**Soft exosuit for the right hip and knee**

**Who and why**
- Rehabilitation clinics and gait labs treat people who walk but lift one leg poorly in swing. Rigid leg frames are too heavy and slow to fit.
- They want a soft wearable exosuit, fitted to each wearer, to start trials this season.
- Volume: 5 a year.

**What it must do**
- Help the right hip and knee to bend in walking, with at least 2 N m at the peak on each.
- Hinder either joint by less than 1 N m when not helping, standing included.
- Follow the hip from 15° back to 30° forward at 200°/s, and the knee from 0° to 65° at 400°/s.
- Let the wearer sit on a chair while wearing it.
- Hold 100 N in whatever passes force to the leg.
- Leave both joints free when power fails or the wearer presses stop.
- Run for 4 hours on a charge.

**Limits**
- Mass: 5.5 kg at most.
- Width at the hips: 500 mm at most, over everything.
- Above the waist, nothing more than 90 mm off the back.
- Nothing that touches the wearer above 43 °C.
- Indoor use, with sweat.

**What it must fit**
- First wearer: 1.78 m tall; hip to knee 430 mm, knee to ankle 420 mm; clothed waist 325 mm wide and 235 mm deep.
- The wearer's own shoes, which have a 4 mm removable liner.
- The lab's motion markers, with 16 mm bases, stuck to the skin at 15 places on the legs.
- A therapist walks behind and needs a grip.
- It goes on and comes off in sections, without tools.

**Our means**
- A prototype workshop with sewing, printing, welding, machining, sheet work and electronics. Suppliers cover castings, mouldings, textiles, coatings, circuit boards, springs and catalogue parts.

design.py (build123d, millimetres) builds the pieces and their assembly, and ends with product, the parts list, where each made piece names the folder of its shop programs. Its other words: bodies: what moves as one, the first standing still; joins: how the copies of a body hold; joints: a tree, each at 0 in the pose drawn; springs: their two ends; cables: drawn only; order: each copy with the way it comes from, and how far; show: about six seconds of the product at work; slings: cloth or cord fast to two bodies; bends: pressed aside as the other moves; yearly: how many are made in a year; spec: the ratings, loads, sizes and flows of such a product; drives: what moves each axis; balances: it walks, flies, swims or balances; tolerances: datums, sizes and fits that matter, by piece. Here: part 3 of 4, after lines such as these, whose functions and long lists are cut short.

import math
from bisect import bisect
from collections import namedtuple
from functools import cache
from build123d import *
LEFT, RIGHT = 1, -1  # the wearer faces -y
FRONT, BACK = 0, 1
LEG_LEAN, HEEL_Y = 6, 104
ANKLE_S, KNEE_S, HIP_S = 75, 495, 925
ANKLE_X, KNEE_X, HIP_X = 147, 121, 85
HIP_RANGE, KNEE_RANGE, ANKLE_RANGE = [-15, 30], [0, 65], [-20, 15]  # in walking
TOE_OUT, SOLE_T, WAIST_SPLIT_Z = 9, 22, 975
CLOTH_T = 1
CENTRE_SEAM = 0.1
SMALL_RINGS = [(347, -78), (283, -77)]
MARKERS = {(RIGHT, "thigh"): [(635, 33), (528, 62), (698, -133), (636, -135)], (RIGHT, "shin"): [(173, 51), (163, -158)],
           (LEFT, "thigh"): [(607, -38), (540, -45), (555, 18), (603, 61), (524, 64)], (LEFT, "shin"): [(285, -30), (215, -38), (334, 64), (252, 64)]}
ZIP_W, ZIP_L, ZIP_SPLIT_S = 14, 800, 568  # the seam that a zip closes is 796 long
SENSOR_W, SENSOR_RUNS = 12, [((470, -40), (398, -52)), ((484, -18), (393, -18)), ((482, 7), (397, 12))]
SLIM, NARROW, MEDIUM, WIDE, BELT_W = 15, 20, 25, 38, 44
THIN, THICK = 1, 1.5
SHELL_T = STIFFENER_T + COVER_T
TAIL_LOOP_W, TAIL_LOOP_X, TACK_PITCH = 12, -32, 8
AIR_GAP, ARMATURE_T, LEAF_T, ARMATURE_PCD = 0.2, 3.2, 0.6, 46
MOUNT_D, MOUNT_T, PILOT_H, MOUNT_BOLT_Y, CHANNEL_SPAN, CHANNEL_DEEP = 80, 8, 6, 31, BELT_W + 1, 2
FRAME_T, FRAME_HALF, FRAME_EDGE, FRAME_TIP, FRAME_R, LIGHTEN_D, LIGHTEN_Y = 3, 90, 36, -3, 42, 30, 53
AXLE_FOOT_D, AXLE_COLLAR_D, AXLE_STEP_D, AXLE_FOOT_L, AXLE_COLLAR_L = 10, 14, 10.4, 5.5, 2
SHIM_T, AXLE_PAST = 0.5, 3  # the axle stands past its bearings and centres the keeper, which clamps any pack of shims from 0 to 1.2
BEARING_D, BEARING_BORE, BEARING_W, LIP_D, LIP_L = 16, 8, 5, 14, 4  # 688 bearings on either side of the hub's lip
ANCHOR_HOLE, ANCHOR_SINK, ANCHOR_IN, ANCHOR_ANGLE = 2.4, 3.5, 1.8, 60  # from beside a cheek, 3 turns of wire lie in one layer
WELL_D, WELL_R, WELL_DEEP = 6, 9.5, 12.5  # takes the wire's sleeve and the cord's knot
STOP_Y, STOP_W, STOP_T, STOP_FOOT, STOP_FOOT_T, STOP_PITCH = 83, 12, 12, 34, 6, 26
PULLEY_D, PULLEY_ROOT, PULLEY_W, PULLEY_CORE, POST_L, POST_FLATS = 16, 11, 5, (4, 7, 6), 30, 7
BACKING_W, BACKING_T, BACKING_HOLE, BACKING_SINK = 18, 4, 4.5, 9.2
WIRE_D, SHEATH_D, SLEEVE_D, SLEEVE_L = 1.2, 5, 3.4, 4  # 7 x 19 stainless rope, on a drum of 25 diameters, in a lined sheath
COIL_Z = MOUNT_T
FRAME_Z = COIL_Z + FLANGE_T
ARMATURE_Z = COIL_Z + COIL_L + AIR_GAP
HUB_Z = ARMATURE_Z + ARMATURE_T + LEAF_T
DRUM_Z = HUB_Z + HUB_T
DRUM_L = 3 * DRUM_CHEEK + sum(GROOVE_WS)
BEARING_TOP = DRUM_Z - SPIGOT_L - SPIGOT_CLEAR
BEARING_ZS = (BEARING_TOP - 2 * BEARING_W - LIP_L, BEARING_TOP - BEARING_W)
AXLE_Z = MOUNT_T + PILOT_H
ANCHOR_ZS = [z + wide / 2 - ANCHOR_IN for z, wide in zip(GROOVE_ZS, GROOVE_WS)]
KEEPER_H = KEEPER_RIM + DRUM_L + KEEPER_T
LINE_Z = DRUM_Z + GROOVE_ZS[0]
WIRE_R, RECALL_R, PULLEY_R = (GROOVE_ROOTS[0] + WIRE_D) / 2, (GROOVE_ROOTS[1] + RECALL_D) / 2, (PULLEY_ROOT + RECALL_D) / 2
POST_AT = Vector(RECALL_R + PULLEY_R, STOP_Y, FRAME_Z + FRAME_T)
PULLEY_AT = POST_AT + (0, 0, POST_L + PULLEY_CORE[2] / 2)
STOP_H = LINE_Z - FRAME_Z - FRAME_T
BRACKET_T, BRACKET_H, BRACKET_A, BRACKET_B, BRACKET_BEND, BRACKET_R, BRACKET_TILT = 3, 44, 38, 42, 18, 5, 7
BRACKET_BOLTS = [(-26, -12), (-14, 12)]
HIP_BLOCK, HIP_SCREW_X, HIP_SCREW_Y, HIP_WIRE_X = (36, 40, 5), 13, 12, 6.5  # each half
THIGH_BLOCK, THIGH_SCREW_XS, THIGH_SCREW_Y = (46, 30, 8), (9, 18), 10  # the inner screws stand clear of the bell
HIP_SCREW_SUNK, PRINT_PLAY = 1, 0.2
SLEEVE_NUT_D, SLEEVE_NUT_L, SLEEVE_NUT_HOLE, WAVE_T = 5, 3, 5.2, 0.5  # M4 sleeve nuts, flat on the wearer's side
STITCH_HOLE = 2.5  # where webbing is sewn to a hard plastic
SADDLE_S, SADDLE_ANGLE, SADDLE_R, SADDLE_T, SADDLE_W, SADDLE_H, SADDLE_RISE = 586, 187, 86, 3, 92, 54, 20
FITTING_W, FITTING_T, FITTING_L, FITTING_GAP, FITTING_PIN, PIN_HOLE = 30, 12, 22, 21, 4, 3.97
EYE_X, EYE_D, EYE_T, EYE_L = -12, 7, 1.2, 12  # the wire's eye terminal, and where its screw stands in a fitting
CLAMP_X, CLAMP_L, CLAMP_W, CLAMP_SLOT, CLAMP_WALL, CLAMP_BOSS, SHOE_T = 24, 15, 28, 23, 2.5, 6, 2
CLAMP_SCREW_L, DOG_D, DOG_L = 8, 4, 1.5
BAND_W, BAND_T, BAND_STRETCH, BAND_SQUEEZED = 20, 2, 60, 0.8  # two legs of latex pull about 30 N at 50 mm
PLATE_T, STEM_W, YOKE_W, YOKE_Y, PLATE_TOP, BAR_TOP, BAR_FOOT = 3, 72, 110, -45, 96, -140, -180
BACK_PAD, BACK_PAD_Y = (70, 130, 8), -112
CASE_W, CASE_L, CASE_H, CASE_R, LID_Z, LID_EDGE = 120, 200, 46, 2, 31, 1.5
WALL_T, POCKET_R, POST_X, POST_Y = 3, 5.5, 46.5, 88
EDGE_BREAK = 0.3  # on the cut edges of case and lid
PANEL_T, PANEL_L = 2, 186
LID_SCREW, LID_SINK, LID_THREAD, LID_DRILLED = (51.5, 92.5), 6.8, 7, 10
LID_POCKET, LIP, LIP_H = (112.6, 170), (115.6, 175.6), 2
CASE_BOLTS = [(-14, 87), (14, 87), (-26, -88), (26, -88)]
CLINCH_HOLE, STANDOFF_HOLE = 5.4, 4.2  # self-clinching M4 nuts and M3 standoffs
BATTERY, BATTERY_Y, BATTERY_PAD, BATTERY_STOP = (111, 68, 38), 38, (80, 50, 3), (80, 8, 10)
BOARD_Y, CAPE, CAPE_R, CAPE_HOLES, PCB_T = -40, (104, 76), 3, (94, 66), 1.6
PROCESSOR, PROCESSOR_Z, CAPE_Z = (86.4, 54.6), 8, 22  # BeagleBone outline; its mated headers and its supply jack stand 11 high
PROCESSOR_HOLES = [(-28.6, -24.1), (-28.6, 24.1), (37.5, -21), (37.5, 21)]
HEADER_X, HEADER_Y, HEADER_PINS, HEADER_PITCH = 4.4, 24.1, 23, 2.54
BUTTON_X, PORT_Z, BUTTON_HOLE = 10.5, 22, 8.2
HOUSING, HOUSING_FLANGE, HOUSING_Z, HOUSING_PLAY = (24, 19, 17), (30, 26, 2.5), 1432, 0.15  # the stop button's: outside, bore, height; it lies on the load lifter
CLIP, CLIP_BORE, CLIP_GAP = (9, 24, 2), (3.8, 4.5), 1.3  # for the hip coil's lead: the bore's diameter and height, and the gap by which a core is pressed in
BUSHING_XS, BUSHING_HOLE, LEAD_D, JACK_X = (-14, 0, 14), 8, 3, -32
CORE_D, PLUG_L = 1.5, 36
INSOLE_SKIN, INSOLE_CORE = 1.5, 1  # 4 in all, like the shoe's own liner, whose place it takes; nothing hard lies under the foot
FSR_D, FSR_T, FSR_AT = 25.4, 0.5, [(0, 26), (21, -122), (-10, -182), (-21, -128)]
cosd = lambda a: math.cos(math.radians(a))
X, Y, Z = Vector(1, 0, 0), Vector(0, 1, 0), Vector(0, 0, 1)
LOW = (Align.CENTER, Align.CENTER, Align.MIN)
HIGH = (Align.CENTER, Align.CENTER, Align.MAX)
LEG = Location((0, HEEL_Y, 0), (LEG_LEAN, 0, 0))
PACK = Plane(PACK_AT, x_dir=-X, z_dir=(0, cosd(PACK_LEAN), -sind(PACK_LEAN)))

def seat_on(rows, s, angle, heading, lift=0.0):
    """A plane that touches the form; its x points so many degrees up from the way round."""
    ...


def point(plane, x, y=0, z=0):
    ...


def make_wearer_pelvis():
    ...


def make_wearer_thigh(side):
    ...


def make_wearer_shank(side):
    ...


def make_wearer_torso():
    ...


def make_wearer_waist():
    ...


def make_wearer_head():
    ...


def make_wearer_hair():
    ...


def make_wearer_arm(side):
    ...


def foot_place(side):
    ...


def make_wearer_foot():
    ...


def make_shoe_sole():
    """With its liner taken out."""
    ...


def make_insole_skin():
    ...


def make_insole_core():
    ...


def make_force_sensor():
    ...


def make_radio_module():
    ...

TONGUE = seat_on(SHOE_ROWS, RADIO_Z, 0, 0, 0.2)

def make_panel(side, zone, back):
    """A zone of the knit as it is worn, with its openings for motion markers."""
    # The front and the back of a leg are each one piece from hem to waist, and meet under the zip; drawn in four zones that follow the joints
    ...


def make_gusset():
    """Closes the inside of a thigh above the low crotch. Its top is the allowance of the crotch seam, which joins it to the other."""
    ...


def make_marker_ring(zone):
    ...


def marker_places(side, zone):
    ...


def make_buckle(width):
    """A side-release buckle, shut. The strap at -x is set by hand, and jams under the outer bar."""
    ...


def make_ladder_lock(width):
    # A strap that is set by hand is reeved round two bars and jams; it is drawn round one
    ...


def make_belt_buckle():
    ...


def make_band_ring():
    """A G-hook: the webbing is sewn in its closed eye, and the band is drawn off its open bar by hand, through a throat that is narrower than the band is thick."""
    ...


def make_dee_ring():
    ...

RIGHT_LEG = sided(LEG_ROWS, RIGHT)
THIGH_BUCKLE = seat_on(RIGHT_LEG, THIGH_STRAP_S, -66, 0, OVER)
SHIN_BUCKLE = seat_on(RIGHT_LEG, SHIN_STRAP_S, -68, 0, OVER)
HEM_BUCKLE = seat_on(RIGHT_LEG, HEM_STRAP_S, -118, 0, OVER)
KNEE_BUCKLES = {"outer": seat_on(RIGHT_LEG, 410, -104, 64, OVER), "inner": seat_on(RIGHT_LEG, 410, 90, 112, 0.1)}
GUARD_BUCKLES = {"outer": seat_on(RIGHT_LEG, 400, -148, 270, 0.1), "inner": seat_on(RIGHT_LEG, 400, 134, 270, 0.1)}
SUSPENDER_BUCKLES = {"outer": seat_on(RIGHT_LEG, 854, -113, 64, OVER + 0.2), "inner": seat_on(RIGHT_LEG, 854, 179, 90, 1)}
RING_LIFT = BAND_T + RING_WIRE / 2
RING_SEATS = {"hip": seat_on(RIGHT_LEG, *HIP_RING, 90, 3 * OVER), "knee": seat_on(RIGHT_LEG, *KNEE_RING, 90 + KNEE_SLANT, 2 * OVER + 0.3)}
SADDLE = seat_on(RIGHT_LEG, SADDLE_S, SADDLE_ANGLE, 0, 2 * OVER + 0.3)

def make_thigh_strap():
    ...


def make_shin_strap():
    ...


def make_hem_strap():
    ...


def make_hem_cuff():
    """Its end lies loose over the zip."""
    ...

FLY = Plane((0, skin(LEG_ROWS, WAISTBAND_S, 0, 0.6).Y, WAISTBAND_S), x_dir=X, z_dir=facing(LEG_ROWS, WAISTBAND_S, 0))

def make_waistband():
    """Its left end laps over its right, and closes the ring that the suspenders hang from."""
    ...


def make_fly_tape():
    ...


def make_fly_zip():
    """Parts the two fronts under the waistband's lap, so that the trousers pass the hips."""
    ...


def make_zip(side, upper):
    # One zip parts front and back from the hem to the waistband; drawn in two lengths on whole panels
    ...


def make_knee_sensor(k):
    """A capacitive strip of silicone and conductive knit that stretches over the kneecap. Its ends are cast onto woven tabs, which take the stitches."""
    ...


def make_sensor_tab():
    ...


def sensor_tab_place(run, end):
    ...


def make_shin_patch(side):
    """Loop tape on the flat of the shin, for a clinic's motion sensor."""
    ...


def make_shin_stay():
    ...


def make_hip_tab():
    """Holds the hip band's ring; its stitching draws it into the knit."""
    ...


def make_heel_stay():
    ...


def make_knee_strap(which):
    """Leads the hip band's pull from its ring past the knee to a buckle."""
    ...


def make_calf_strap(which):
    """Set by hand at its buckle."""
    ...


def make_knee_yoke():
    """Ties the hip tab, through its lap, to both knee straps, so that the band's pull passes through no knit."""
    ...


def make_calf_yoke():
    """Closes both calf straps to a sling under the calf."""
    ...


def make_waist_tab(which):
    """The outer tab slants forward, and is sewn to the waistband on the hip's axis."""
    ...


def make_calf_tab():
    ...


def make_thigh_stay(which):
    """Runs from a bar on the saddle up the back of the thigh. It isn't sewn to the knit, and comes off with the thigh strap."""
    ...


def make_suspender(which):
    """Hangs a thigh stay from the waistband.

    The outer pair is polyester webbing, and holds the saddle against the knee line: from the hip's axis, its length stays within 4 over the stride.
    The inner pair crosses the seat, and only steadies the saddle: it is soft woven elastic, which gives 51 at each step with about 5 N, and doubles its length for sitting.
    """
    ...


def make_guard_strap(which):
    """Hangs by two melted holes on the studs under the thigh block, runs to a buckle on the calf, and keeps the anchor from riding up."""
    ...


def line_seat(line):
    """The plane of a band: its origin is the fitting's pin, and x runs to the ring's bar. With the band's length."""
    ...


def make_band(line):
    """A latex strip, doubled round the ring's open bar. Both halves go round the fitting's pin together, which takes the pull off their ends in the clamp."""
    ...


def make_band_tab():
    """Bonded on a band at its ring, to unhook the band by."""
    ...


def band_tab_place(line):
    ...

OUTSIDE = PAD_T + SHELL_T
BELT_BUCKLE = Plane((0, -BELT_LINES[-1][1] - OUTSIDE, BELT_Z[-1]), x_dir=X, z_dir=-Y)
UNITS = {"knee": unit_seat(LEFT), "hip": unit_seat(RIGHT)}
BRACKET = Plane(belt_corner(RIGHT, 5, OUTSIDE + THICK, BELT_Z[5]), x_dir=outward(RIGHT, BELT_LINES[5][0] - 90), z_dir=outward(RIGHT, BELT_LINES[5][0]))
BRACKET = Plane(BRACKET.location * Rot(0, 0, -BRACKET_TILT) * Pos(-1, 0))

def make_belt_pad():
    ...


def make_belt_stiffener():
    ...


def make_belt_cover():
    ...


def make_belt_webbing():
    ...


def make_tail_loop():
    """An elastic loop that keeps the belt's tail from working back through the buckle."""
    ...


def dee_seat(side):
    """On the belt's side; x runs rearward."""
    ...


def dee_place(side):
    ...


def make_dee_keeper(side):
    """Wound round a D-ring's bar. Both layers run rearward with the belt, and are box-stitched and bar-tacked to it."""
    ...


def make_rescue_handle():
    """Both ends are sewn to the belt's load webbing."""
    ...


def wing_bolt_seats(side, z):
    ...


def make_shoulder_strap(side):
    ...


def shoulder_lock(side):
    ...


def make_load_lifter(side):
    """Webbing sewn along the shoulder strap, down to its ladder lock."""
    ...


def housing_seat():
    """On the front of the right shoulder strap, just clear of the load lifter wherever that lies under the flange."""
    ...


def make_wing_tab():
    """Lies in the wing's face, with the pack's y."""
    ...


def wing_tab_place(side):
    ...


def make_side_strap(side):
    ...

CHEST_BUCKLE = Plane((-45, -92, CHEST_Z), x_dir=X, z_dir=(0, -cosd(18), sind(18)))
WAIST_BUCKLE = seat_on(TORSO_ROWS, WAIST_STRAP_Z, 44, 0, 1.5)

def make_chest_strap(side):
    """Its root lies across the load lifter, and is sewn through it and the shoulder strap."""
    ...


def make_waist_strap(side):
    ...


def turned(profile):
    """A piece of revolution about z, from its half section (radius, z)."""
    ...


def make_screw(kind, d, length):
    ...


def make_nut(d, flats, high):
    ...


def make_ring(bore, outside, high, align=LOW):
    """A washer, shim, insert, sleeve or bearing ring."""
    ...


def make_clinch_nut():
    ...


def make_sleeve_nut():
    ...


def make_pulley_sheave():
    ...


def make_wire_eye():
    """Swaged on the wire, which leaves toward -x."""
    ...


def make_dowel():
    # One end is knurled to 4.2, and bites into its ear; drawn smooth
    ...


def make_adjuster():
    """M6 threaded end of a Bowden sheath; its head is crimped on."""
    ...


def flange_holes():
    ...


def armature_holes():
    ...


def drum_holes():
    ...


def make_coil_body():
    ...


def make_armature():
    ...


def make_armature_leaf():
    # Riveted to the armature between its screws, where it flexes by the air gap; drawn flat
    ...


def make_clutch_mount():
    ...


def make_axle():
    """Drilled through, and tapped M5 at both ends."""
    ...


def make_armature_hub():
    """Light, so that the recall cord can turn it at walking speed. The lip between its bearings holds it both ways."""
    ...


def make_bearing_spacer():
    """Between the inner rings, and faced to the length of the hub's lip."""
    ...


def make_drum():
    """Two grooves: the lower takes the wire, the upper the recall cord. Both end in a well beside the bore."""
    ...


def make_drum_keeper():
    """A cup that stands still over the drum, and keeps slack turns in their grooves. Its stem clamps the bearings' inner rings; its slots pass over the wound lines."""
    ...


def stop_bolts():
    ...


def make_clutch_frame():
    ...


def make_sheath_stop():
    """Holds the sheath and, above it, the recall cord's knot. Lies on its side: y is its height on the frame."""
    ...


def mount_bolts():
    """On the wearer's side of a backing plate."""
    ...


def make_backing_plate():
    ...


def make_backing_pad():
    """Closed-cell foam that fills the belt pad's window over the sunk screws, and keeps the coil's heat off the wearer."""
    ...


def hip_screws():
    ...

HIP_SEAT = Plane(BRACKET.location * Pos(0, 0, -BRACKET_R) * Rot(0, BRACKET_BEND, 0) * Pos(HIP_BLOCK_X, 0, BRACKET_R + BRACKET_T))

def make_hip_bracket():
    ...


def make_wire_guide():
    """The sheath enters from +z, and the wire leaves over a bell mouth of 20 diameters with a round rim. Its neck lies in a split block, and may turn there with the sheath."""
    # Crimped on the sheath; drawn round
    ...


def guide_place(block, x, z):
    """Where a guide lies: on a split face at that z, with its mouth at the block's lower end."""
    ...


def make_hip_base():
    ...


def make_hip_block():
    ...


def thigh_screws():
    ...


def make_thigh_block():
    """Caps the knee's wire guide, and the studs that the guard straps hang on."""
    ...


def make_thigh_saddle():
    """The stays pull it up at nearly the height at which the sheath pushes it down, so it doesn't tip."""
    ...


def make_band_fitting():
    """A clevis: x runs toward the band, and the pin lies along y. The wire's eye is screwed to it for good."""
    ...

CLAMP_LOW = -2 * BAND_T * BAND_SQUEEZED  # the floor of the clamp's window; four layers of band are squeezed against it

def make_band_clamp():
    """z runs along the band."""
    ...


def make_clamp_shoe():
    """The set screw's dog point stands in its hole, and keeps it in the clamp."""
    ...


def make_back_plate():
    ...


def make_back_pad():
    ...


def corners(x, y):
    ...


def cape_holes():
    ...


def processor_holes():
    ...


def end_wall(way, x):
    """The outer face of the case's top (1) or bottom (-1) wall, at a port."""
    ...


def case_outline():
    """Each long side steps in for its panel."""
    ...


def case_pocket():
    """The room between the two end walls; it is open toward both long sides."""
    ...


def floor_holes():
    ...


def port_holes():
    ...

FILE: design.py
def make_case():
    with BuildPart() as part:
        extrude(case_outline(), LID_Z)
        extrude(Pos(0, 0, WALL_T) * case_pocket(), LID_Z, dir=Z, mode=Mode.SUBTRACT)
        back, *_, rim = part.edges().group_by(Axis.Z)
        chamfer(back + rim, EDGE_BREAK)
        for d, places in floor_holes().items():
            with Locations(places):
                Hole(d / 2, WALL_T)
        with Locations([(x, y, LID_Z) for x, y in corners(*LID_SCREW)]):
            Hole(1.5, LID_THREAD)
            Hole(1.25, LID_DRILLED)
        for seat, d in port_holes():
            with Locations(seat):
                Hole(d / 2, WALL_T)
    return part.part


def lid_outlines():
    """The outside, the lips that locate it between the posts and back the panels, and the pocket."""
    with BuildSketch() as outside:
        RectangleRounded(CASE_W, CASE_L, CASE_R)
    with BuildSketch() as lip:
        RectangleRounded(*LIP, CASE_R)
    with BuildSketch() as pocket:
        RectangleRounded(*LID_POCKET, POCKET_R)
    return outside.sketch, lip.sketch, pocket.sketch


def make_lid():
    high, (outside, lip, pocket) = CASE_H - LID_Z, lid_outlines()
    with BuildPart() as part:
        extrude(outside, high)
        fillet(part.edges().group_by(Axis.Z)[-1], LID_EDGE)
        chamfer(part.edges().group_by(Axis.Z)[0], EDGE_BREAK)
        extrude(lip, -LIP_H)
        extrude(pocket, high - WALL_T, both=True, mode=Mode.SUBTRACT)
        chamfer(part.edges().group_by(Axis.Z)[0], EDGE_BREAK)
        with Locations([(x, y, high) for x, y in corners(*LID_SCREW)]):
            CounterSinkHole(1.7, LID_SINK / 2, counter_sink_angle=90)
    return part.part


def make_side_panel():
    """Plastic, so that the radio gets through; bonded with an elastic adhesive, as it grows more than the case."""
    with BuildPart() as part:
        Box(PANEL_L, LID_Z - 0.2, PANEL_T, align=(Align.CENTER, Align.MIN, Align.CENTER))
    return part.part


def make_battery():
    with BuildPart() as part:
        with BuildSketch(Plane.XZ):
            RectangleRounded(BATTERY[0], BATTERY[2], 9, align=(Align.CENTER, Align.MIN))
        extrude(amount=BATTERY[1] / 2, both=True)
    return part.part


def foam_block(long, wide, thick):
    with BuildPart() as part:
        with BuildSketch():
            RectangleRounded(long, wide, 2)
        extrude(amount=thick)
    return part.part


def make_battery_pad():
    return foam_block(*BATTERY_PAD)


def make_battery_stop():
    return foam_block(*BATTERY_STOP)


def make_processor_board():
    with BuildPart() as part:
        with BuildSketch():
            RectangleRounded(*PROCESSOR, 6)
            with Locations(PROCESSOR_HOLES):
                Circle(1.6, mode=Mode.SUBTRACT)
        extrude(amount=PCB_T)
        with Locations((HEADER_X, HEADER_Y, PCB_T), (HEADER_X, -HEADER_Y, PCB_T)):
            Box(HEADER_PINS * HEADER_PITCH, 2 * HEADER_PITCH, CAPE_Z - PROCESSOR_Z - PCB_T, align=LOW)
        with Locations((2, 0, PCB_T)):
            Box(27, 27, 2.5, align=LOW)
        with Locations((-30, 6, PCB_T)):
            Box(13, 13, 2, align=LOW)
        with Locations((-38.7, -17.3, PCB_T)):  # supply jack
            Box(14, 9, 11, align=LOW)
        with Locations((36.7, -10, PCB_T)):  # USB socket
            Box(14, 14.5, 7, align=LOW)
    return part.part


def make_control_board():
    with BuildPart() as part:
        with BuildSketch():
            RectangleRounded(*CAPE, CAPE_R)
            with Locations(corners(CAPE_HOLES[0] / 2, CAPE_HOLES[1] / 2)):
                Circle(1.6, mode=Mode.SUBTRACT)
        extrude(amount=PCB_T)
    return part.part


def make_button():
    return turned([(0, -15), (3.4, -15), (3.4, -9), (4, -9), (4, 0), (5.8, 0), (5.8, 2), (5, 2), (5, 15), (4, 16), (0, 16)])


def make_jack():
    return turned([(0, -13), (3.25, -13), (3.25, -8), (4, -8), (4, 0), (5, 0), (5, 2), (2.8, 2), (2.8, -7), (0, -7)])


def make_bushing():
    return turned([(LEAD_D / 2, -7), (3.4, -7), (4.4, -WALL_T), (3.95, -WALL_T), (3.95, 0), (5, 0), (5, 2), (3, 4), (LEAD_D / 2, 4)])


def make_button_housing():
    """A cup for the stop button, sewn through the load lifter and the shoulder strap. The lead comes in at its upper end, toward -x."""
    outside, bore, high = HOUSING
    with BuildPart() as part:
        with BuildSketch():
            RectangleRounded(*HOUSING_FLANGE[:2], 3)
        extrude(amount=HOUSING_FLANGE[2])
        Cylinder(outside / 2, high, align=LOW)
        Cylinder(bore / 2, high - WALL_T, align=LOW, mode=Mode.SUBTRACT)
        Hole(BUTTON_HOLE / 2)
        with Locations(corners(12, 8)):
            Hole(STITCH_HOLE / 2)
        with Locations((-outside / 2, 0)):
            Box(outside, LEAD_D + 0.4, LEAD_D + 2.4, align=LOW, mode=Mode.SUBTRACT)
    return part.part


def make_lead_clip():
    """Sewn on the belt by both ends. The two cores of a lead are pressed in one by one, and slide in it."""
    wide, long, thick = CLIP
    bore, height = CLIP_BORE
    with BuildPart() as part:
        with BuildSketch():
            RectangleRounded(wide, long, 2)
        extrude(amount=thick)
        Box(wide - 1, 10, 8, align=LOW)
        with Locations((0, 0, height)):
            Cylinder(bore / 2, 12, rotation=(90, 0, 0), mode=Mode.SUBTRACT)
            Box(CLIP_GAP, 12, 5, align=LOW, mode=Mode.SUBTRACT)
        with Locations((0, 8.5), (0, -8.5)):
            Hole(STITCH_HOLE / 2)
    return part.part


def make_lead_plug():
    with BuildPart() as part:
        Box(8, 5, PLUG_L)
        chamfer(part.edges().filter_by(Axis.Z).group_by(Axis.Y)[-1], 1.2)
        Box(9.5, 6.5, 15, align=LOW)
    return part.part


# ---------------------------------------------------------------- places
SIDES, LINES = (RIGHT, LEFT), ("hip", "knee")
FLIP = Rot(180, 0, 0)
SOLE_FLOOR = SOLE_T - 2 * INSOLE_SKIN - INSOLE_CORE
LEAD_PLUGS = [Plane((33, 190, 785), z_dir=(1, 0, 0.35)), Plane((-138, 140, 890), z_dir=(1, 0.55, -0.8))]
SENSOR_PLUG = Plane((-38, 140, 915), z_dir=(-0.2, 0, -1))
CLIP_SEAT = Plane((-39, 126.5, 1078), x_dir=(-1, -0.095, 0), z_dir=(-0.095, 1, 0))  # on the belt's cover, between handle and hip unit
HOUSING_SEAT = housing_seat()


def in_units(*places):
    return [UNITS[line].location * place for line in LINES for place in places]


def in_lines(place):
    return [LEG * line_seat(line)[0].location * place for line in LINES]


def in_pack(*places):
    return [PACK.location * place for place in places]


def in_shoes(z, x=0, y=0):
    """The right insole is the left one turned over."""
    return [foot_place(side) * Pos(0, 0, SOLE_FLOOR + z) * Rot(0, 90 - 90 * side, 0) * Pos(x, y) for side in SIDES]


def lifted(pattern, z, turn=Pos()):
    return [Pos(0, 0, z) * place * turn for place in pattern]


def adjuster_place(out):
    return Plane((WIRE_R, -STOP_Y - STOP_T / 2 - out, LINE_Z), z_dir=-Y).location


STOP_PLACE = Pos(WIRE_R, -STOP_Y, FRAME_Z + FRAME_T) * Rot(90, 0, 0)
SLEEVE_PLACE = Pos(0, 0, DRUM_Z + ANCHOR_ZS[0]) * Rot(0, 0, ANCHOR_ANGLE) * Pos(WELL_R + math.sqrt(WELL_D ** 2 - SLEEVE_D ** 2) / 2, 0) * Rot(0, -90, 0)
GUIDES = {"hip": HIP_SEAT.location * guide_place(HIP_BLOCK, HIP_WIRE_X, HIP_BLOCK[2]), "knee": LEG * SADDLE.location * guide_place(THIGH_BLOCK, 0, SADDLE_RISE)}


if __name__ == "__main__":
    screw = cache(make_screw)
    made = cache(lambda maker, *how: maker(*how))
    each = lambda places, maker, *how: [place * made(maker, *how) for place in places]
    assembly = Compound(children=[
        LEG * make_wearer_pelvis(),  # Wearer pelvis-1
        make_wearer_waist(),  # Wearer waist-1
        make_wearer_torso(),  # Wearer torso-1
        make_wearer_head(),  # Wearer head-1
        make_wearer_hair(),  # Wearer hair-1
        make_wearer_arm(RIGHT),  # Wearer right arm-1
        make_wearer_arm(LEFT),  # Wearer left arm-1
        LEG * make_wearer_thigh(RIGHT),  # Wearer right thigh-1
        LEG * make_wearer_thigh(LEFT),  # Wearer left thigh-1
        LEG * make_wearer_shank(RIGHT),  # Wearer right shank-1
        LEG * make_wearer_shank(LEFT),  # Wearer left shank-1
        *each([foot_place(side) for side in SIDES], make_wearer_foot),  # Wearer foot
        *each([foot_place(side) for side in SIDES], make_shoe_sole),  # Shoe sole
        *each(in_shoes(INSOLE_SKIN / 2) + in_shoes(1.5 * INSOLE_SKIN + INSOLE_CORE), make_insole_skin),  # Insole skin
        *each(in_shoes(INSOLE_SKIN + INSOLE_CORE / 2), make_insole_core),  # Insole core
        *each([place for x, y in FSR_AT for place in in_shoes(INSOLE_SKIN + INSOLE_CORE, x, y)], make_force_sensor),  # Force sensor
        *each([foot_place(side) * TONGUE.location for side in SIDES], make_radio_module),  # Radio module
        LEG * make_panel(RIGHT, "seat", FRONT),  # Right seat front-1
        LEG * make_panel(RIGHT, "seat", BACK),  # Right seat back-1
        LEG * make_panel(RIGHT, "thigh", FRONT),  # Right thigh front-1
        LEG * make_panel(RIGHT, "thigh", BACK),  # Right thigh back-1
        LEG * make_panel(RIGHT, "knee", FRONT),  # Right knee front-1
        LEG * make_panel(RIGHT, "knee", BACK),  # Right knee back-1
        LEG * make_panel(RIGHT, "shin", FRONT),  # Right shin front-1
        LEG * make_panel(RIGHT, "shin", BACK),  # Right shin back-1
        LEG * make_panel(LEFT, "seat", FRONT),  # Left seat front-1
        LEG * make_panel(LEFT, "seat", BACK),  # Left seat back-1
        LEG * make_panel(LEFT, "thigh", FRONT),  # Left thigh front-1
        LEG * make_panel(LEFT, "thigh", BACK),  # Left thigh back-1
        LEG * make_panel(LEFT, "knee", FRONT),  # Left knee front-1
        LEG * make_panel(LEFT, "knee", BACK),  # Left knee back-1
        LEG * make_panel(LEFT, "shin", FRONT),  # Left shin front-1
        LEG * make_panel(LEFT, "shin", BACK),  # Left shin back-1
        *each([LEG * Pos(x, 0, 0) for x in (-CENTRE_SEAM - CLOTH_T, CENTRE_SEAM)], make_gusset),  # Gusset
        LEG * make_waistband(),  # Waistband-1
        LEG * FLY.location * Pos(0, 0, THIN) * make_fly_tape(),  # Fly tape-1
        LEG * make_fly_zip(),  # Fly zip-1
        LEG * make_zip(RIGHT, True),  # Right zip upper-1
        LEG * make_zip(RIGHT, False),  # Right zip lower-1
        LEG * make_zip(LEFT, True),  # Left zip upper-1
        LEG * make_zip(LEFT, False),  # Left zip lower-1
        *each(marker_places(RIGHT, "thigh") + marker_places(LEFT, "thigh"), make_marker_ring, "thigh"),  # Thigh marker ring
        *each(marker_places(RIGHT, "shin") + marker_places(LEFT, "shin"), make_marker_ring, "shin"),  # Shin marker ring
        *each([LEG * seat_on(RIGHT_LEG, s, angle, 0, 0.1).location for s, angle in SMALL_RINGS], make_marker_ring, "small"),  # Small ring
        LEG * make_knee_sensor(0),  # Outer knee sensor-1
        LEG * make_knee_sensor(1),  # Middle knee sensor-1
        LEG * make_knee_sensor(2),  # Inner knee sensor-1
        *each([sensor_tab_place(run, end) for end in (0, 1) for run in SENSOR_RUNS], make_sensor_tab),  # Sensor tab
        LEG * make_thigh_strap(),  # Thigh strap-1
        LEG * make_shin_strap(),  # Shin strap-1
        LEG * make_hem_strap(),  # Hem strap-1
        LEG * make_hem_cuff(),  # Hem cuff-1
        LEG * make_shin_patch(RIGHT),  # Right shin patch-1
        LEG * make_shin_patch(LEFT),  # Left shin patch-1
        LEG * make_shin_stay(),  # Shin stay-1
        LEG * make_heel_stay(),  # Heel stay-1
        LEG * make_hip_tab(),  # Hip tab-1
        LEG * make_knee_strap("outer"),  # Outer knee strap-1
        LEG * make_knee_strap("inner"),  # Inner knee strap-1
        LEG * make_calf_strap("outer"),  # Outer calf strap-1
        LEG * make_calf_strap("inner"),  # Inner calf strap-1
        LEG * make_knee_yoke(),  # Knee yoke-1
        LEG * make_calf_yoke(),  # Calf yoke-1
        LEG * make_thigh_stay("outer"),  # Outer thigh stay-1
        LEG * make_thigh_stay("inner"),  # Inner thigh stay-1

        LEG * make_suspender("outer"),  # Outer suspender-1
        LEG * make_suspender("inner"),  # Inner suspender-1
        LEG * make_guard_strap("outer"),  # Outer guard strap-1
        LEG * make_guard_strap("inner"),  # Inner guard strap-1
        LEG * make_waist_tab("outer"),  # Outer waist tab-1
        LEG * make_waist_tab("inner"),  # Inner waist tab-1
        *each([LEG * seat.location for seat in GUARD_BUCKLES.values()], make_calf_tab),  # Calf tab
        *each([shoulder_lock(side).location for side in SIDES], make_ladder_lock, NARROW),  # Ladder lock
        *each([LEG * seat.location for seat in GUARD_BUCKLES.values()], make_buckle, SLIM),  # Guard buckle
        *each([LEG * seat.location for seat in (*KNEE_BUCKLES.values(), HEM_BUCKLE, *SUSPENDER_BUCKLES.values())] + [CHEST_BUCKLE.location * Rot(0, 0, 180)], make_buckle, NARROW),  # Narrow buckle
        *each([LEG * seat.location for seat in (THIGH_BUCKLE, SHIN_BUCKLE)], make_buckle, MEDIUM),  # Leg buckle
        *each([LEG * seat.location * Pos(0, 0, RING_LIFT) for seat in RING_SEATS.values()], make_band_ring),  # Band ring
        LEG * SADDLE.location * make_thigh_saddle(),  # Thigh saddle-1
        *each([LEG * SADDLE.location * Pos(x, y, SADDLE_RISE) for x, y in thigh_screws()] + in_lines(Pos(EYE_X, 0, -EYE_T / 2)), make_ring, 3, 4, 4, HIGH),  # Insert
        LEG * SADDLE.location * Pos(0, 0, SADDLE_RISE) * make_thigh_block(),  # Thigh block-1
        *each([LEG * SADDLE.location * Pos(x, y, SADDLE_RISE + THIGH_BLOCK[2]) for x, y in thigh_screws()], screw, "ISO7380", 3, 12),  # Thigh block screw
        in_lines(Pos())[0] * make_band("hip"),  # Hip band-1
        in_lines(Pos())[1] * make_band("knee"),  # Knee band-1
        *each(in_lines(Pos()), make_band_fitting),  # Band fitting
        *each(in_lines(Pos(0, FITTING_W / 2) * Rot(90, 0, 0)), make_dowel),  # Fitting pin
        *each(in_lines(Plane((CLAMP_X, 0, 0), x_dir=Y, z_dir=X).location), make_band_clamp),  # Band clamp
        *each(in_lines(Pos(CLAMP_X, 0, -CLAMP_LOW)), make_clamp_shoe),  # Clamp shoe
        *each(in_lines(Pos(CLAMP_X, 0, SHOE_T - CLAMP_LOW + CLAMP_SCREW_L - DOG_L)), screw, "ISO4028", 6, CLAMP_SCREW_L),  # Clamp screw
        *each([band_tab_place(line) for line in LINES], make_band_tab),  # Band tab
        *each(in_lines(Pos(EYE_X, 0)), make_wire_eye),  # Wire eye
        *each(in_lines(Pos(EYE_X, 0, EYE_T / 2)), screw, "ISO7380", 3, 6),  # Eye screw
        *each(GUIDES.values(), make_wire_guide),  # Wire guide
        *each(in_units(SLEEVE_PLACE), make_ring, WIRE_D, SLEEVE_D, SLEEVE_L),  # Stop sleeve
        make_belt_pad(),  # Belt pad-1
        make_belt_stiffener(),  # Belt stiffener-1
        make_belt_cover(),  # Belt cover-1
        CLIP_SEAT.location * make_lead_clip(),  # Lead clip-1
        make_belt_webbing(),  # Belt webbing-1
        BELT_BUCKLE.location * make_belt_buckle(),  # Belt buckle-1
        make_rescue_handle(),  # Rescue handle-1
        BELT_BUCKLE.location * Pos(TAIL_LOOP_X, 0) * make_tail_loop(),  # Tail loop-1
        make_dee_keeper(RIGHT),  # Right dee keeper-1
        make_dee_keeper(LEFT),  # Left dee keeper-1
        *each([dee_place(side) for side in SIDES], make_dee_ring),  # Dee ring
        BRACKET.location * make_hip_bracket(),  # Hip bracket-1
        *each([BRACKET.location * Pos(x, y, BRACKET_T) for x, y in BRACKET_BOLTS], screw, "ISO7380", 4, 8),  # Bracket screw
        HIP_SEAT.location * make_hip_base(),  # Hip base-1
        HIP_SEAT.location * Pos(0, 0, HIP_BLOCK[2]) * make_hip_block(),  # Hip block-1
        *each([HIP_SEAT.location * Pos(x, y, 2 * HIP_BLOCK[2] - HIP_SCREW_SUNK) for x, y in hip_screws()], screw, "ISO7380", 3, 12),  # Hip block screw
        *each(in_units(Pos()), make_clutch_mount),  # Clutch mount
        *each(in_units(Pos(0, 0, -SHELL_T - BACKING_T)), make_backing_plate),  # Backing plate
        *each(in_units(Pos(0, 0, -OUTSIDE)), make_backing_pad),  # Backing pad
        *each(in_units(*[Pos(0, 0, 0.1 - SHELL_T - BACKING_T) * seat.location for seat in mount_bolts()]), screw, "ISO10642", 4, 12),  # Mount screw
        *each(in_units(Pos(0, 0, AXLE_Z)), make_axle),  # Axle
        *each(in_units(Pos(0, 0, CHANNEL_DEEP + 0.1) * FLIP), screw, "ISO10642", 5, 12),  # Axle screw
        *each(in_units(Pos(0, 0, COIL_Z)), make_coil_body),  # Coil body
        *each(in_units(Pos(0, 0, FRAME_Z)), make_clutch_frame),  # Clutch frame
        *each(in_units(*lifted(flange_holes(), FRAME_Z + FRAME_T)), screw, "ISO7380", 4, 12),  # Flange screw
        *each(in_units(Pos(0, 0, BEARING_ZS[0] - SHIM_T)), make_ring, BEARING_BORE + 0.05, AXLE_STEP_D, SHIM_T),  # Gap shim
        *each(in_units(*[Pos(0, 0, z) for z in BEARING_ZS]), make_ring, BEARING_BORE, 10.6, BEARING_W),  # Bearing inner ring
        *each(in_units(*[Pos(0, 0, z) for z in BEARING_ZS]), make_ring, 11, BEARING_D, BEARING_W),  # Bearing outer ring
        *each(in_units(Pos(0, 0, BEARING_ZS[0] + BEARING_W)), make_bearing_spacer),  # Bearing spacer
        *each(in_units(Pos(0, 0, BEARING_TOP)), make_drum_keeper),  # Drum keeper
        *each(in_units(Pos(0, 0, BEARING_TOP + KEEPER_H - 0.1)), screw, "ISO10642", 5, 25),  # End screw
        *each(in_units(Pos(0, 0, HUB_Z)), make_armature_hub),  # Armature hub
        *each(in_units(Pos(0, 0, HUB_Z - LEAF_T)), make_armature_leaf),  # Armature leaf
        *each(in_units(Pos(0, 0, ARMATURE_Z)), make_armature),  # Armature
        *each(in_units(*lifted(armature_holes(), HUB_Z - LEAF_T, FLIP)), screw, "ISO7380", 3, 5),  # Leaf screw
        *each(in_units(Pos(0, 0, DRUM_Z)), make_drum),  # Drum
        *each(in_units(*lifted(drum_holes(), DRUM_Z + DRUM_L - 0.04)), screw, "ISO10642", 3, 20),  # Drum screw
        *each(in_units(STOP_PLACE), make_sheath_stop),  # Sheath stop
        *each(in_units(*[Pos(x, y, FRAME_Z + FRAME_T + STOP_FOOT_T) for x, y in stop_bolts()]), screw, "ISO7380", 3, 12),  # Stop screw
        *each(in_units(*[Pos(x, y, FRAME_Z) * FLIP for x, y in stop_bolts()]), make_nut, 3, 5.5, 2.4),  # Stop nut
        *each(in_units(adjuster_place(6)), make_adjuster),  # Adjuster
        *each(in_units(adjuster_place(0)), make_nut, 6, 10, 3),  # Adjuster nut
        *each(in_units(Pos(POST_AT)), make_nut, 4, POST_FLATS, POST_L),  # Pulley post
        *each(in_units(Pos(PULLEY_AT)), make_ring, *PULLEY_CORE, Align.CENTER),  # Pulley core
        *each(in_units(Pos(PULLEY_AT)), make_pulley_sheave),  # Pulley sheave
        *each(in_units(Pos(POST_AT - Z * FRAME_T) * FLIP, Pos(PULLEY_AT + Z * PULLEY_CORE[2] / 2)), screw, "ISO7380", 4, 12),  # Post screw
        PACK.location * Pos(0, 0, -PLATE_T) * make_back_plate(),  # Back plate-1
        PACK.location * Pos(0, 0, -PLATE_T - BACK_PAD[2]) * make_back_pad(),  # Back pad-1
        make_shoulder_strap(RIGHT),  # Right shoulder strap-1
        make_shoulder_strap(LEFT),  # Left shoulder strap-1
        make_load_lifter(RIGHT),  # Right load lifter-1
        make_load_lifter(LEFT),  # Left load lifter-1
        make_side_strap(RIGHT),  # Right side strap-1
        make_side_strap(LEFT),  # Left side strap-1
        make_chest_strap(RIGHT),  # Right chest strap-1
        make_chest_strap(LEFT),  # Left chest strap-1
        make_waist_strap(RIGHT),  # Right waist strap-1
        make_waist_strap(LEFT),  # Left waist strap-1
        WAIST_BUCKLE.location * make_buckle(WIDE),  # Waist buckle-1
        *each([wing_tab_place(side) for side in SIDES], make_wing_tab),  # Wing tab
        *each([seat.location for side in SIDES for seat in wing_bolt_seats(side, THIN + WAVE_T)], screw, "ISO7380", 4, 6),  # Wing screw
        *each([seat.location for side in SIDES for seat in wing_bolt_seats(side, -PLATE_T)] + [BRACKET.location * Pos(x, y, -THICK - SHELL_T) for x, y in BRACKET_BOLTS], make_sleeve_nut),  # Sleeve nut
        PACK.location * make_case(),  # Case-1
        *each(in_pack(*[Pos(x, y, WALL_T) for x, y in CASE_BOLTS]), make_clinch_nut),  # Clinch nut
        *each(in_pack(*[Pos(x, y) for x, y in processor_holes()]), make_ring, 3, STANDOFF_HOLE, PROCESSOR_Z),  # Short standoff
        *each(in_pack(*[Pos(x, y) for x, y in cape_holes()]), make_ring, 3, STANDOFF_HOLE, CAPE_Z),  # Long standoff
        *each(in_pack(*[Pos(x, y, -PLATE_T) * FLIP for x, y in CASE_BOLTS]) + [seat.location for side in SIDES for seat in wing_bolt_seats(side, THIN)], make_ring, 4.3, 9, WAVE_T),  # Wave washer
        *each(in_pack(*[Pos(x, y, -PLATE_T - WAVE_T) * FLIP for x, y in CASE_BOLTS]), screw, "ISO7380", 4, 10),  # Case screw
        *each(in_pack(*[Plane((way * (CASE_W - PANEL_T) / 2, 0, 0), x_dir=Y, z_dir=X).location for way in (-1, 1)]), make_side_panel),  # Side panel
        PACK.location * Pos(0, 0, LID_Z) * make_lid(),  # Lid-1
        *each(in_pack(*[Pos(x, y, CASE_H - 0.04) for x, y in corners(*LID_SCREW)]), screw, "ISO10642", 3, 20),  # Lid screw
        PACK.location * Pos(0, BATTERY_Y, WALL_T) * make_battery(),  # Battery-1
        PACK.location * Pos(0, BATTERY_Y, CASE_H - WALL_T) * FLIP * make_battery_pad(),  # Battery pad-1
        *each(in_pack(*[Pos(0, BATTERY_Y + way * (BATTERY[1] + BATTERY_STOP[1]) / 2, WALL_T) for way in (-1, 1)]), make_battery_stop),  # Battery stop
        PACK.location * Pos(0, BOARD_Y, PROCESSOR_Z) * make_processor_board(),  # Processor board-1
        PACK.location * Pos(0, BOARD_Y, CAPE_Z) * make_control_board(),  # Control board-1
        *each(in_pack(*[Pos(x, y, z + PCB_T) for places, z in ((processor_holes(), PROCESSOR_Z), (cape_holes(), CAPE_Z)) for x, y in places]), screw, "ISO7380", 3, 6),  # Board screw
        HOUSING_SEAT.location * make_button_housing(),  # Button housing-1
        HOUSING_SEAT.location * Pos(0, 0, HOUSING[2]) * make_button(),  # Stop button-1
        PACK.location * end_wall(1, -BUTTON_X).location * make_button(),  # Main switch-1
        PACK.location * end_wall(-1, JACK_X).location * make_jack(),  # Charging socket-1
        *each([HOUSING_SEAT.location * Pos(0, 0, HOUSING[2] - WALL_T) * FLIP] + in_pack(*[end_wall(way, x).location * Pos(0, 0, -WALL_T) * FLIP for way, x in ((1, -BUTTON_X), (-1, JACK_X))]), make_nut, 8, 13, 4),  # Panel nut
        *each(in_pack(*[end_wall(-1, x).location for x in BUSHING_XS], end_wall(1, BUTTON_X).location), make_bushing),  # Lead bushing
        *each([seat.location for seat in LEAD_PLUGS], make_lead_plug),  # Lead plug
        SENSOR_PLUG.location * make_lead_plug(),  # Sensor plug-1
    ])


# ---------------------------------------------------------------- product
def copies(name, *numbers):
    return [f"{name}-{n}" for n in numbers]


def upto(name, last, first=1):
    return copies(name, *range(first, last + 1))


def ones(*names):
    return [f"{name}-1" for name in names]


def shop(material, finish, *names, **more):
    return {name: {"folder": name.lower().replace(" ", "_"), "material": material, "finish": finish, **more} for name in names}


def bought(what, finish, material, grams, *names, **more):
    return {name: {"bought": what, "finish": finish, "material": material, **({"grams": grams} if grams else {}), **more} for name in names}


def thread(male, d, pitch, z0, z1):
    return [{"male": male, "d": d, "pitch": pitch, "from": [0, 0, z0], "to": [0, 0, z1]}]


KNIT, WEBBING, NAVY, WHITE, GREY, RED = "#17171a fabric", "#28282b fabric", "#232f55 fabric", "#eeeeea fabric", "#8d9092 fabric", "#a3202f rubber"
SKIN, BLACK, PALE, ORANGE = "#d6a78a plastic", "#1d1d1f plastic", "#d4d6d8 paint", "#e0672a fabric"
ZONES = ("seat", "thigh", "knee", "shin")
PANELS = [f"{side} {zone} {half}" for side in ("Right", "Left") for zone in ZONES for half in ("front", "back")]
LEGS, UPPER = "jointed lower half of a fitting mannequin", "upper half of a fitting mannequin, in a polo shirt"
# One side of each clutch stands still, so the unit is bought as a brake
CLUTCH = "electromagnetic single-plate power-on brake, size 06, 24 V 11 W, 5 N m, lining in the coil body's face"
PULLEY = "ball-bearing cord pulley 4 x 16 x 5"
LOCKED = {"Thigh block screw": "ISO7380 M3x12", "Bracket screw": "ISO7380 M4x8", "Hip block screw": "ISO7380 M3x12", "Mount screw": "ISO10642 M4x12", "Axle screw": "ISO10642 M5x12",
          "End screw": "ISO10642 M5x25", "Flange screw": "ISO7380 M4x12", "Leaf screw": "ISO7380 M3x5", "Drum screw": "ISO10642 M3x20", "Stop screw": "ISO7380 M3x12",
          "Post screw": "ISO7380 M4x12", "Eye screw": "ISO7380 M3x6"}  # what turns, or shakes at each step
CATALOGUE = {**{name: f"{what}, thread lock" for name, what in LOCKED.items()},
             "Bearing inner ring": "BEARING 688", "Bearing outer ring": "BEARING 688", "Stop nut": "ISO4032 M3", "Adjuster nut": "ISO4035 M6",
             "Wing screw": "ISO7380 M4x6", "Case screw": "ISO7380 M4x10", "Wave washer": "DIN137 M4", "Clinch nut": "CLINCH M4",
             "Short standoff": f"STANDOFF M3x{PROCESSOR_Z}", "Long standoff": f"STANDOFF M3x{CAPE_Z}", "Lid screw": "ISO10642 M3x20", "Insert": "INSERT M3x4",
             "Board screw": "ISO7380 M3x6", "Panel nut": "ISO4035 M8x1"}
BRIGHT = ("Thigh block screw", "Bracket screw", "Hip block screw", "End screw", "Flange screw", "Drum screw", "Stop screw", "Post screw", "Eye screw", "Wing screw")
PIECES = {
    **bought(LEGS, KNIT, "foam", 200, "Wearer pelvis", prop=True),
    **bought(LEGS, SKIN, "foam", 200, "Wearer right thigh", "Wearer left thigh", "Wearer right shank", "Wearer left shank", prop=True),
    **bought(LEGS, "#343a5c fabric", "foam", 150, "Wearer foot", prop=True),
    **bought("waist section of a fitting mannequin, with the shirt's hem", "#f0f0ee fabric", "foam", 100, "Wearer waist", prop=True),
    **bought(UPPER, "#f0f0ee fabric", "foam", 900, "Wearer torso", prop=True),
    **bought(UPPER, SKIN, "foam", 150, "Wearer head", prop=True),
    **bought(UPPER, "#5a4632 fabric", "foam", 50, "Wearer hair", prop=True),
    **bought(UPPER, SKIN, "foam", 75, "Wearer right arm", "Wearer left arm", prop=True),
    **bought("sole of the wearer's shoe", "#e4dcc8 rubber", "rubber", 150, "Shoe sole", prop=True),
    **shop("foam", "#202022 foam", "Insole skin", "Insole core", "Belt pad", "Backing pad", "Back pad", "Battery pad", "Battery stop"),
    **shop("PET", BLACK, "Belt stiffener", flexible=True),
    **bought("force-sensing resistor, shunt mode, 25.4 mm", "#2f5f3a plastic", "PET", 0.5, "Force sensor"),
    **bought("Wi-Fi insole module in a splashproof case for the shoe's laces, with four divider inputs, inductive charging and a protected 3.7 V 0.3 Ah lithium cell", "#2c3150 plastic", "FR4", 12, "Radio module"),
    **shop("fabric", KNIT, *PANELS, "Gusset", "Waistband"),
    **shop("fabric", "#3a3a3e fabric", "Small ring"),
    **bought(f"coil zip {ZIP_L} mm, right", WHITE, "fabric", 6, "Right zip upper", "Right zip lower"),
    **bought(f"coil zip {ZIP_L} mm, left", WHITE, "fabric", 6, "Left zip upper", "Left zip lower"),
    **bought("coil zip 100 mm, self-locking", "#26262a fabric", "fabric", 1.5, "Fly zip"),
    **shop("fabric", WHITE, "Thigh marker ring", "Shin marker ring"),
    **shop("fabric", "#a9a79e fabric", "Sensor tab"),
    **shop("fabric", "#0e0e10 fabric", "Right shin patch", "Left shin patch"),
    **bought("hook-and-loop tape 25 mm, a mated pair", KNIT, "fabric", 1, "Fly tape"),
    **shop("silicone", "#6f6a63 rubber", "Outer knee sensor", "Middle knee sensor", "Inner knee sensor"),
    **shop("fabric", WEBBING, "Thigh strap", "Shin strap", "Hem strap", "Hip tab", "Outer knee strap", "Inner knee strap", "Outer waist tab", "Inner waist tab", "Calf tab", "Wing tab", "Knee yoke", "Calf yoke",
           "Rescue handle", "Right load lifter", "Left load lifter", "Right side strap", "Left side strap", "Right chest strap", "Left chest strap", "Right waist strap", "Left waist strap"),
    **shop("fabric", NAVY, "Hem cuff", "Shin stay", "Heel stay", "Outer calf strap", "Inner calf strap", "Outer thigh stay", "Inner thigh stay",
           "Outer suspender", "Inner suspender"),
    **shop("fabric", GREY, "Outer guard strap", "Inner guard strap"),
    **shop("fabric", KNIT, "Belt cover", "Right shoulder strap", "Left shoulder strap"),
    **shop("fabric", "#33353b fabric", "Belt webbing", "Right dee keeper", "Left dee keeper"),
    **shop("fabric", ORANGE, "Tail loop"),
    **shop("rubber NR", RED, "Hip band", "Knee band", "Band tab"),
    **bought("ladder lock 20 mm", BLACK, "acetal (POM)", 3, "Ladder lock"),
    **bought("side-release buckle 15 mm", "#55585b plastic", "acetal (POM)", 3, "Guard buckle"),
    **bought("side-release buckle 20 mm", BLACK, "acetal (POM)", 6, "Narrow buckle"),
    **bought("side-release buckle 25 mm", BLACK, "acetal (POM)", 10, "Leg buckle"),
    **bought("side-release buckle 38 mm", BLACK, "acetal (POM)", 22, "Waist buckle"),
    **bought("pass-through harness buckle 45 mm, zinc plated yellow", "brass", "mild steel S235", 65, "Belt buckle"),
    **bought("harness D-ring 45 mm", "blackened steel", "mild steel S235", 38, "Dee ring"),
    **bought("G-hook for 20 mm webbing, of 4 mm hard-drawn wire", "stainless steel", "stainless steel 304", 10, "Band ring"),
    **bought("swaged stop sleeve for 1.2 mm wire rope, tinned", "nickel", "copper", 0.3, "Stop sleeve"),
    **bought("swaged eye terminal for 1.2 mm wire rope, hole 3.2", "stainless steel", "stainless steel 304", 0.8, "Wire eye"),
    **bought(PULLEY, "stainless steel", "stainless steel 420", 1.2, "Pulley core"),
    **bought(PULLEY, "stainless steel", "stainless steel 420", 3.5, "Pulley sheave"),
    **bought(f"hexagon spacer M4 x {POST_L}, tapped at both ends", "nickel", "brass C360", 8, "Pulley post", threads=thread(False, 4, 0.7, POST_L, 0)),
    **bought("dowel pin 4 x 30, one end knurled", "stainless steel", "stainless steel 304", 3, "Fitting pin"),
    **bought("sleeve nut M4, barrel 5 x 3, flat slotted head 10", "nickel", "brass C360", 1, "Sleeve nut", threads=thread(False, 4, 0.7, SLEEVE_NUT_L, -1.5)),
    **bought("Bowden adjuster M6x20, to crimp on a 5 mm sheath", "nickel", "brass C360", 7, "Adjuster", threads=thread(True, 6, 1, 0, -20)),
    **bought("shim pack 8 x 10.4 x 0.5, peelable in steps of 0.05", "stainless steel", "stainless steel 304", 0.14, "Gap shim"),
    **bought(CLUTCH, "zinc steel", "mild steel S235", 240, "Coil body"),
    **bought(CLUTCH, "blackened steel", "mild steel S235", 52, "Armature"),
    **bought(CLUTCH, "blackened steel", "spring steel", 7, "Armature leaf", flexible=True),
    **shop("aluminium 6061-T6", "aluminium", "Clutch mount", "Clutch frame", "Drum", "Drum keeper", "Sheath stop", "Band clamp", "Clamp shoe"),
    **shop("stainless steel 304", "stainless steel", "Backing plate"),
    **shop("aluminium 5052-H32", "aluminium", "Hip bracket"),
    **shop("stainless steel 303", "stainless steel", "Axle", "Bearing spacer"),
    **shop("aluminium 6061-T6", "black anodised aluminium", "Armature hub"),
    **shop("nickel silver", "nickel", "Wire guide"),
    **shop("PA12", BLACK, "Hip base", "Hip block", "Thigh block", "Thigh saddle", "Button housing", "Lead clip"),
    **shop("PA12", "#1f47b5 plastic", "Band fitting"),
    **shop("aluminium 6061-T6", PALE, "Case", "Lid"),
    **shop("ABS", BLACK, "Side panel", "Back plate"),
    **shop("FR4", "green", "Control board"),
    **bought("lithium-ion battery 6S2P 18650, 22.2 V 5.2 Ah, with protection, balancer and thermistor", "#2a62b8 plastic", "PVC", 600, "Battery"),
    **bought("BeagleBone Black Wireless processor board, 5 V 2 W, with its header pins", "#151515 plastic", "FR4", 48, "Processor board"),
    **bought("latching stop button, normally closed, 30 V 3 A, M8x1 neck", "#c4302b plastic", "PA6", 6, "Stop button", threads=thread(True, 8, 1, 0, -9)),
    **bought("latching push switch, 30 V 3 A, M8x1 neck", BLACK, "PA6", 6, "Main switch", threads=thread(True, 8, 1, 0, -9)),
    **bought("snap-in strain relief bushing for 3 mm cable", BLACK, "TPE", 0.5, "Lead bushing"),
    **bought("keyed two-pole inline plug and socket, 3 A", "#d8452f plastic", "PA6", 2, "Lead plug"),
    **bought("keyed five-pole inline plug and socket, screened", BLACK, "PA6", 3, "Sensor plug"),
    **bought("keyed two-pole panel socket, 60 V 3 A, M8x1 neck", "nickel", "brass C360", 4, "Charging socket", threads=thread(True, 8, 1, 0, -8)),
    **bought("set screw with dog point ISO 4028 M6x8, thread lock", "blackened steel", "bolt steel 23MnB4", 1.2, "Clamp screw", threads=thread(True, 6, 1, 0, DOG_L - CLAMP_SCREW_L)),
    **{name: {"bought": what, **({"finish": "stainless steel"} if name in BRIGHT else {})} for name, what in CATALOGUE.items()},
}
PIECES["Sheath stop"]["threads"] = [{"male": False, "d": 6, "pitch": 1, "from": [0, STOP_H, -STOP_T / 2], "to": [0, STOP_H, STOP_T / 2]}]


def leg_bodies(side, name, n):
    panels = lambda *zones: [f"{name} {zone} {half}-1" for zone in zones for half in ("front", "back")]
    low = name.lower()
    return {f"{low} thigh": [f"Wearer {low} thigh-1", f"{name} zip lower-1", *panels("thigh", "knee")],
            f"{low} shank": [f"Wearer {low} shank-1", *panels("shin")],
            f"{low} foot": [*copies("Wearer foot", n), *copies("Shoe sole", n), *copies("Insole skin", n, n + 2), *copies("Insole core", n), *copies("Radio module", n),
                            *copies("Force sensor", *range(n, 9, 2))]}


def line_bodies(line, n):
    return {f"{line} drum": [*copies("Armature hub", n), *copies("Armature leaf", n), *upto("Leaf screw", 3 * n, 3 * n - 2), *copies("Drum", n), *upto("Drum screw", 3 * n, 3 * n - 2),
                             *upto("Bearing outer ring", 2 * n, 2 * n - 1), *copies("Stop sleeve", n)],
            f"{line} armature": copies("Armature", n), f"{line} pulley": copies("Pulley sheave", n),
            f"{line} fitting": [f"{name}-{n}" for name in ("Band fitting", "Fitting pin", "Band clamp", "Clamp shoe", "Clamp screw", "Band tab", "Wire eye", "Eye screw")] + [f"Insert-{8 + n}", f"{line.title()} band-1"]}


SENSORS = ones("Outer knee sensor", "Middle knee sensor", "Inner knee sensor")
BODIES = {"trunk": [], **leg_bodies(RIGHT, "Right", 1), **leg_bodies(LEFT, "Left", 2), **line_bodies("hip", 1), **line_bodies("knee", 2),
          "right dee": ["Dee ring-1"], "left dee": ["Dee ring-2"]}
BODIES["right thigh"] += [*ones("Thigh strap", "Leg buckle", "Hip tab", "Band ring", "Thigh saddle", "Thigh block", "Outer knee strap", "Inner knee strap", "Outer guard strap", "Inner guard strap"),
                          *ones("Outer thigh stay", "Inner thigh stay", "Knee yoke"), *upto("Thigh block screw", 8), *upto("Insert", 8), *upto("Thigh marker ring", 4), *SENSORS,
                          *upto("Sensor tab", 3), "Wire guide-2"]
BODIES["right shank"] += [*ones("Shin strap", "Hem strap", "Shin stay", "Heel stay", "Outer calf strap", "Inner calf strap", "Calf yoke", "Right shin patch"), "Leg buckle-2", "Band ring-2", *upto("Narrow buckle", 3),
                          *upto("Calf tab", 2), *upto("Guard buckle", 2), *upto("Shin marker ring", 2), *upto("Small ring", 2), *upto("Sensor tab", 6, 4)]
BODIES["left thigh"] += upto("Thigh marker ring", 9, 5)
BODIES["left shank"] += [*ones("Hem cuff", "Left shin patch"), *upto("Shin marker ring", 6, 3)]


def joined(how, *pairs):
    return [[*(name if name[-1].isdigit() else f"{name}-1" for name in pair), how] for pair in pairs]


def leg_seams(name, n):
    panel = lambda zone, half: f"{name} {zone} {half}"
    return [*((panel(zone, "front"), panel(zone, "back")) for zone in ZONES), *((panel(a, half), panel(b, half)) for a, b in zip(ZONES, ZONES[1:]) for half in ("front", "back")),
            (panel("thigh", "front"), panel("knee", "back")), *((f"Gusset-{n}", panel(zone, half)) for zone in ZONES[:2] for half in ("front", "back")),
            ("Fly zip", panel("seat", "front")),
            *(("Waistband", panel("seat", half)) for half in ("front", "back")), (f"{name} zip upper", "Waistband"), (f"{name} zip upper", panel("seat", "back")),
            (f"{name} zip upper", panel("thigh", "back")), (f"{name} zip lower", panel("thigh", "back")), (f"{name} zip lower", panel("shin", "back"))]


def marker_seams(zone):
    spots = [(name, a) for name, side in (("Right", RIGHT), ("Left", LEFT)) for _, a in MARKERS[side, zone]]
    under = lambda name, a: "Heel stay" if (name, zone) == ("Right", "shin") and cosd(a) < 0 else f"{name} {zone} {'back' if cosd(a) < 0 else 'front'}"
    return [(f"{zone.title()} marker ring-{k}", under(name, a)) for k, (name, a) in enumerate(spots, 1)]


def harness_seams(name, n):
    return [(f"{name} shoulder strap", "Back plate"), (f"{name} load lifter", f"{name} shoulder strap"), (f"{name} load lifter", f"Ladder lock-{n}"),
            (f"{name} side strap", f"Ladder lock-{n}"), (f"{name} chest strap", f"{name} load lifter"), (f"{name} chest strap", "Narrow buckle-6"),
            (f"{name} side strap", f"Wing tab-{n}"), (f"{name} waist strap", "Back plate"), (f"{name} waist strap", "Waist buckle"), (f"{name} dee keeper", "Belt webbing")]


def strap_seams(name, n):
    return [(f"{name} knee strap", "Right thigh front"), (f"{name} knee strap", f"Narrow buckle-{n}"), (f"{name} calf strap", f"Narrow buckle-{n}"), (f"{name} calf strap", "Right shin back"),
            (f"{name} knee strap", "Knee yoke"), (f"{name} calf strap", "Calf yoke"), (f"{name} thigh stay", "Thigh saddle"),
            (f"{name} suspender", f"{name} thigh stay"), (f"{name} suspender", f"Narrow buckle-{n + 3}"), (f"{name} waist tab", f"Narrow buckle-{n + 3}"), (f"{name} waist tab", "Waistband"),
            (f"{name} guard strap", f"Guard buckle-{n}"), (f"Calf tab-{n}", f"Guard buckle-{n}"), (f"Calf tab-{n}", "Right shin back")]


JOINS = [
    *joined("sew", *leg_seams("Right", 1), *leg_seams("Left", 2), ("Gusset-1", "Gusset-2"), ("Right seat back", "Left seat back"), *marker_seams("thigh"), *marker_seams("shin"),
            *strap_seams("Outer", 1), *strap_seams("Inner", 2), *harness_seams("Right", 1), *harness_seams("Left", 2),
            ("Thigh strap", "Leg buckle"), ("Thigh saddle", "Thigh strap"), ("Hip tab", "Right thigh front"), ("Hip tab", "Knee yoke"), ("Fly tape", "Waistband"),
            ("Shin strap", "Leg buckle-2"), ("Shin strap", "Heel stay"), ("Shin stay", "Right shin front"), ("Heel stay", "Right shin back"),
            ("Hem strap", "Narrow buckle-3"), ("Hem strap", "Right shin front"), ("Hem cuff", "Left shin front"),
            *((tab, "Right knee front") for tab in upto("Sensor tab", 3)), *((tab, "Right shin front") for tab in upto("Sensor tab", 6, 4)), *zip(2 * SENSORS, upto("Sensor tab", 6)),
            *((name, "Right shin front") for name in upto("Small ring", 2)), ("Belt cover", "Belt stiffener"), ("Belt webbing", "Belt cover"), ("Rescue handle", "Belt webbing"), ("Tail loop", "Belt webbing"),
            ("Right shin patch", "Right shin front"), ("Left shin patch", "Left shin front"), ("Button housing", "Right load lifter"), ("Lead clip", "Belt cover")),
    *joined("tie", ("Hip band", "Band ring"), ("Knee band", "Band ring-2"), ("Hip band", "Fitting pin"), ("Knee band", "Fitting pin-2")),
    *joined("tie", ("Hip tab", "Band ring"), ("Heel stay", "Band ring-2")),
    # The shoes are worn, and the insoles lie loose in them; on the mannequin each sole is glued to its foot
    *joined("glue", ("Battery pad", "Lid"), ("Back pad", "Back plate"), *((f"Backing pad-{n}", f"Backing plate-{n}") for n in (1, 2)), ("Belt pad", "Belt stiffener"), *((name, "Case") for name in upto("Battery stop", 2) + upto("Side panel", 2)),
            *((f"Insole core-{n}", f"Insole skin-{n + k}") for n in (1, 2) for k in (0, 2)),
            *((f"Force sensor-{k}", f"Insole core-{2 - k % 2}") for k in range(1, 9)),
            *((f"Shoe sole-{n}", f"Wearer foot-{n}") for n in (1, 2)), ("Band tab-1", "Hip band"), ("Band tab-2", "Knee band")),
    *joined("press", *((f"Fitting pin-{n}", f"Band fitting-{n}") for n in (1, 2)), *((name, "Case") for name in upto("Clinch nut", 4) + upto("Short standoff", 4) + upto("Long standoff", 4)),
            *((name, "Thigh saddle") for name in upto("Insert", 8)), *((f"Insert-{8 + n}", f"Band fitting-{n}") for n in (1, 2)),
            *((f"Bearing outer ring-{k}", f"Armature hub-{(k + 1) // 2}") for k in range(1, 5))),
    *joined("snap", *((name, "Case") for name in upto("Lead bushing", 4))),
    # Each radio module lies on its shoe's tongue, under the wearer's laces
    *joined("rests", *((f"Radio module-{n}", f"Wearer foot-{n}") for n in (1, 2)), ("Wearer waist", "Wearer pelvis"), ("Wearer torso", "Wearer waist"), ("Right shoulder strap", "Wearer torso"), ("Left shoulder strap", "Wearer torso")),
]


def on_leg(plane, x=0, y=0, z=0):
    return (LEG * plane.location * Pos(x, y, z)).position


def leg_way(way):
    return way.rotate(Axis.X, LEG_LEAN)


def leg_joints(name, side):
    # The suit has no hinges. These are the wearer's joints, which his muscles move and hold; hip and ankle only flex here
    at = lambda x, s: list(on_leg(Plane.XY, side * x, 0, s))
    hinge = lambda joint, on, moves, x, s, way, span: {"name": f"{name} {joint}", "type": "hinge", "on": on, "moves": f"{name} {moves}", "at": at(x, s), "axis": [way, 0, 0],
                                                       "range": span, "holds_by": "load", "lifted": True}
    return [hinge("hip", "trunk", "thigh", HIP_X, HIP_S, -1, HIP_RANGE), hinge("knee", f"{name} thigh", "shank", KNEE_X, KNEE_S, 1, KNEE_RANGE),
            hinge("ankle", f"{name} shank", "foot", ANKLE_X, ANKLE_S, -1, ANKLE_RANGE)]

def line_joints(line, link):
    unit, seat = UNITS[line], line_seat(line)[0]
    return [{"name": f"{line} drum", "type": "hinge", "on": "trunk", "moves": f"{line} drum", "at": list(point(unit, 0, 0, HUB_Z)), "axis": list(unit.z_dir)},
            {"name": f"{line} clutch", "type": "slide", "on": f"{line} drum", "moves": f"{line} armature", "at": list(point(unit, 0, 0, ARMATURE_Z)), "axis": list(-unit.z_dir), "range": [0, AIR_GAP]},
            {"name": f"{line} pulley", "type": "hinge", "on": "trunk", "moves": f"{line} pulley", "at": list(point(unit, *PULLEY_AT)), "axis": list(unit.z_dir)},
            {"name": f"{line} band", "type": "slide", "on": link, "moves": f"{line} fitting", "at": list(on_leg(seat, CLAMP_X)), "axis": list(leg_way(-seat.x_dir)), "range": [0, BAND_STRETCH],
             "holds_by": "load"}]


def dee_joint(name, side):
    """A D-ring swings in its webbing keeper."""
    return {"name": f"{name} dee", "type": "hinge", "on": "trunk", "moves": f"{name} dee", "at": list(dee_place(side).position), "axis": list(dee_seat(side).y_dir), "slack": True}
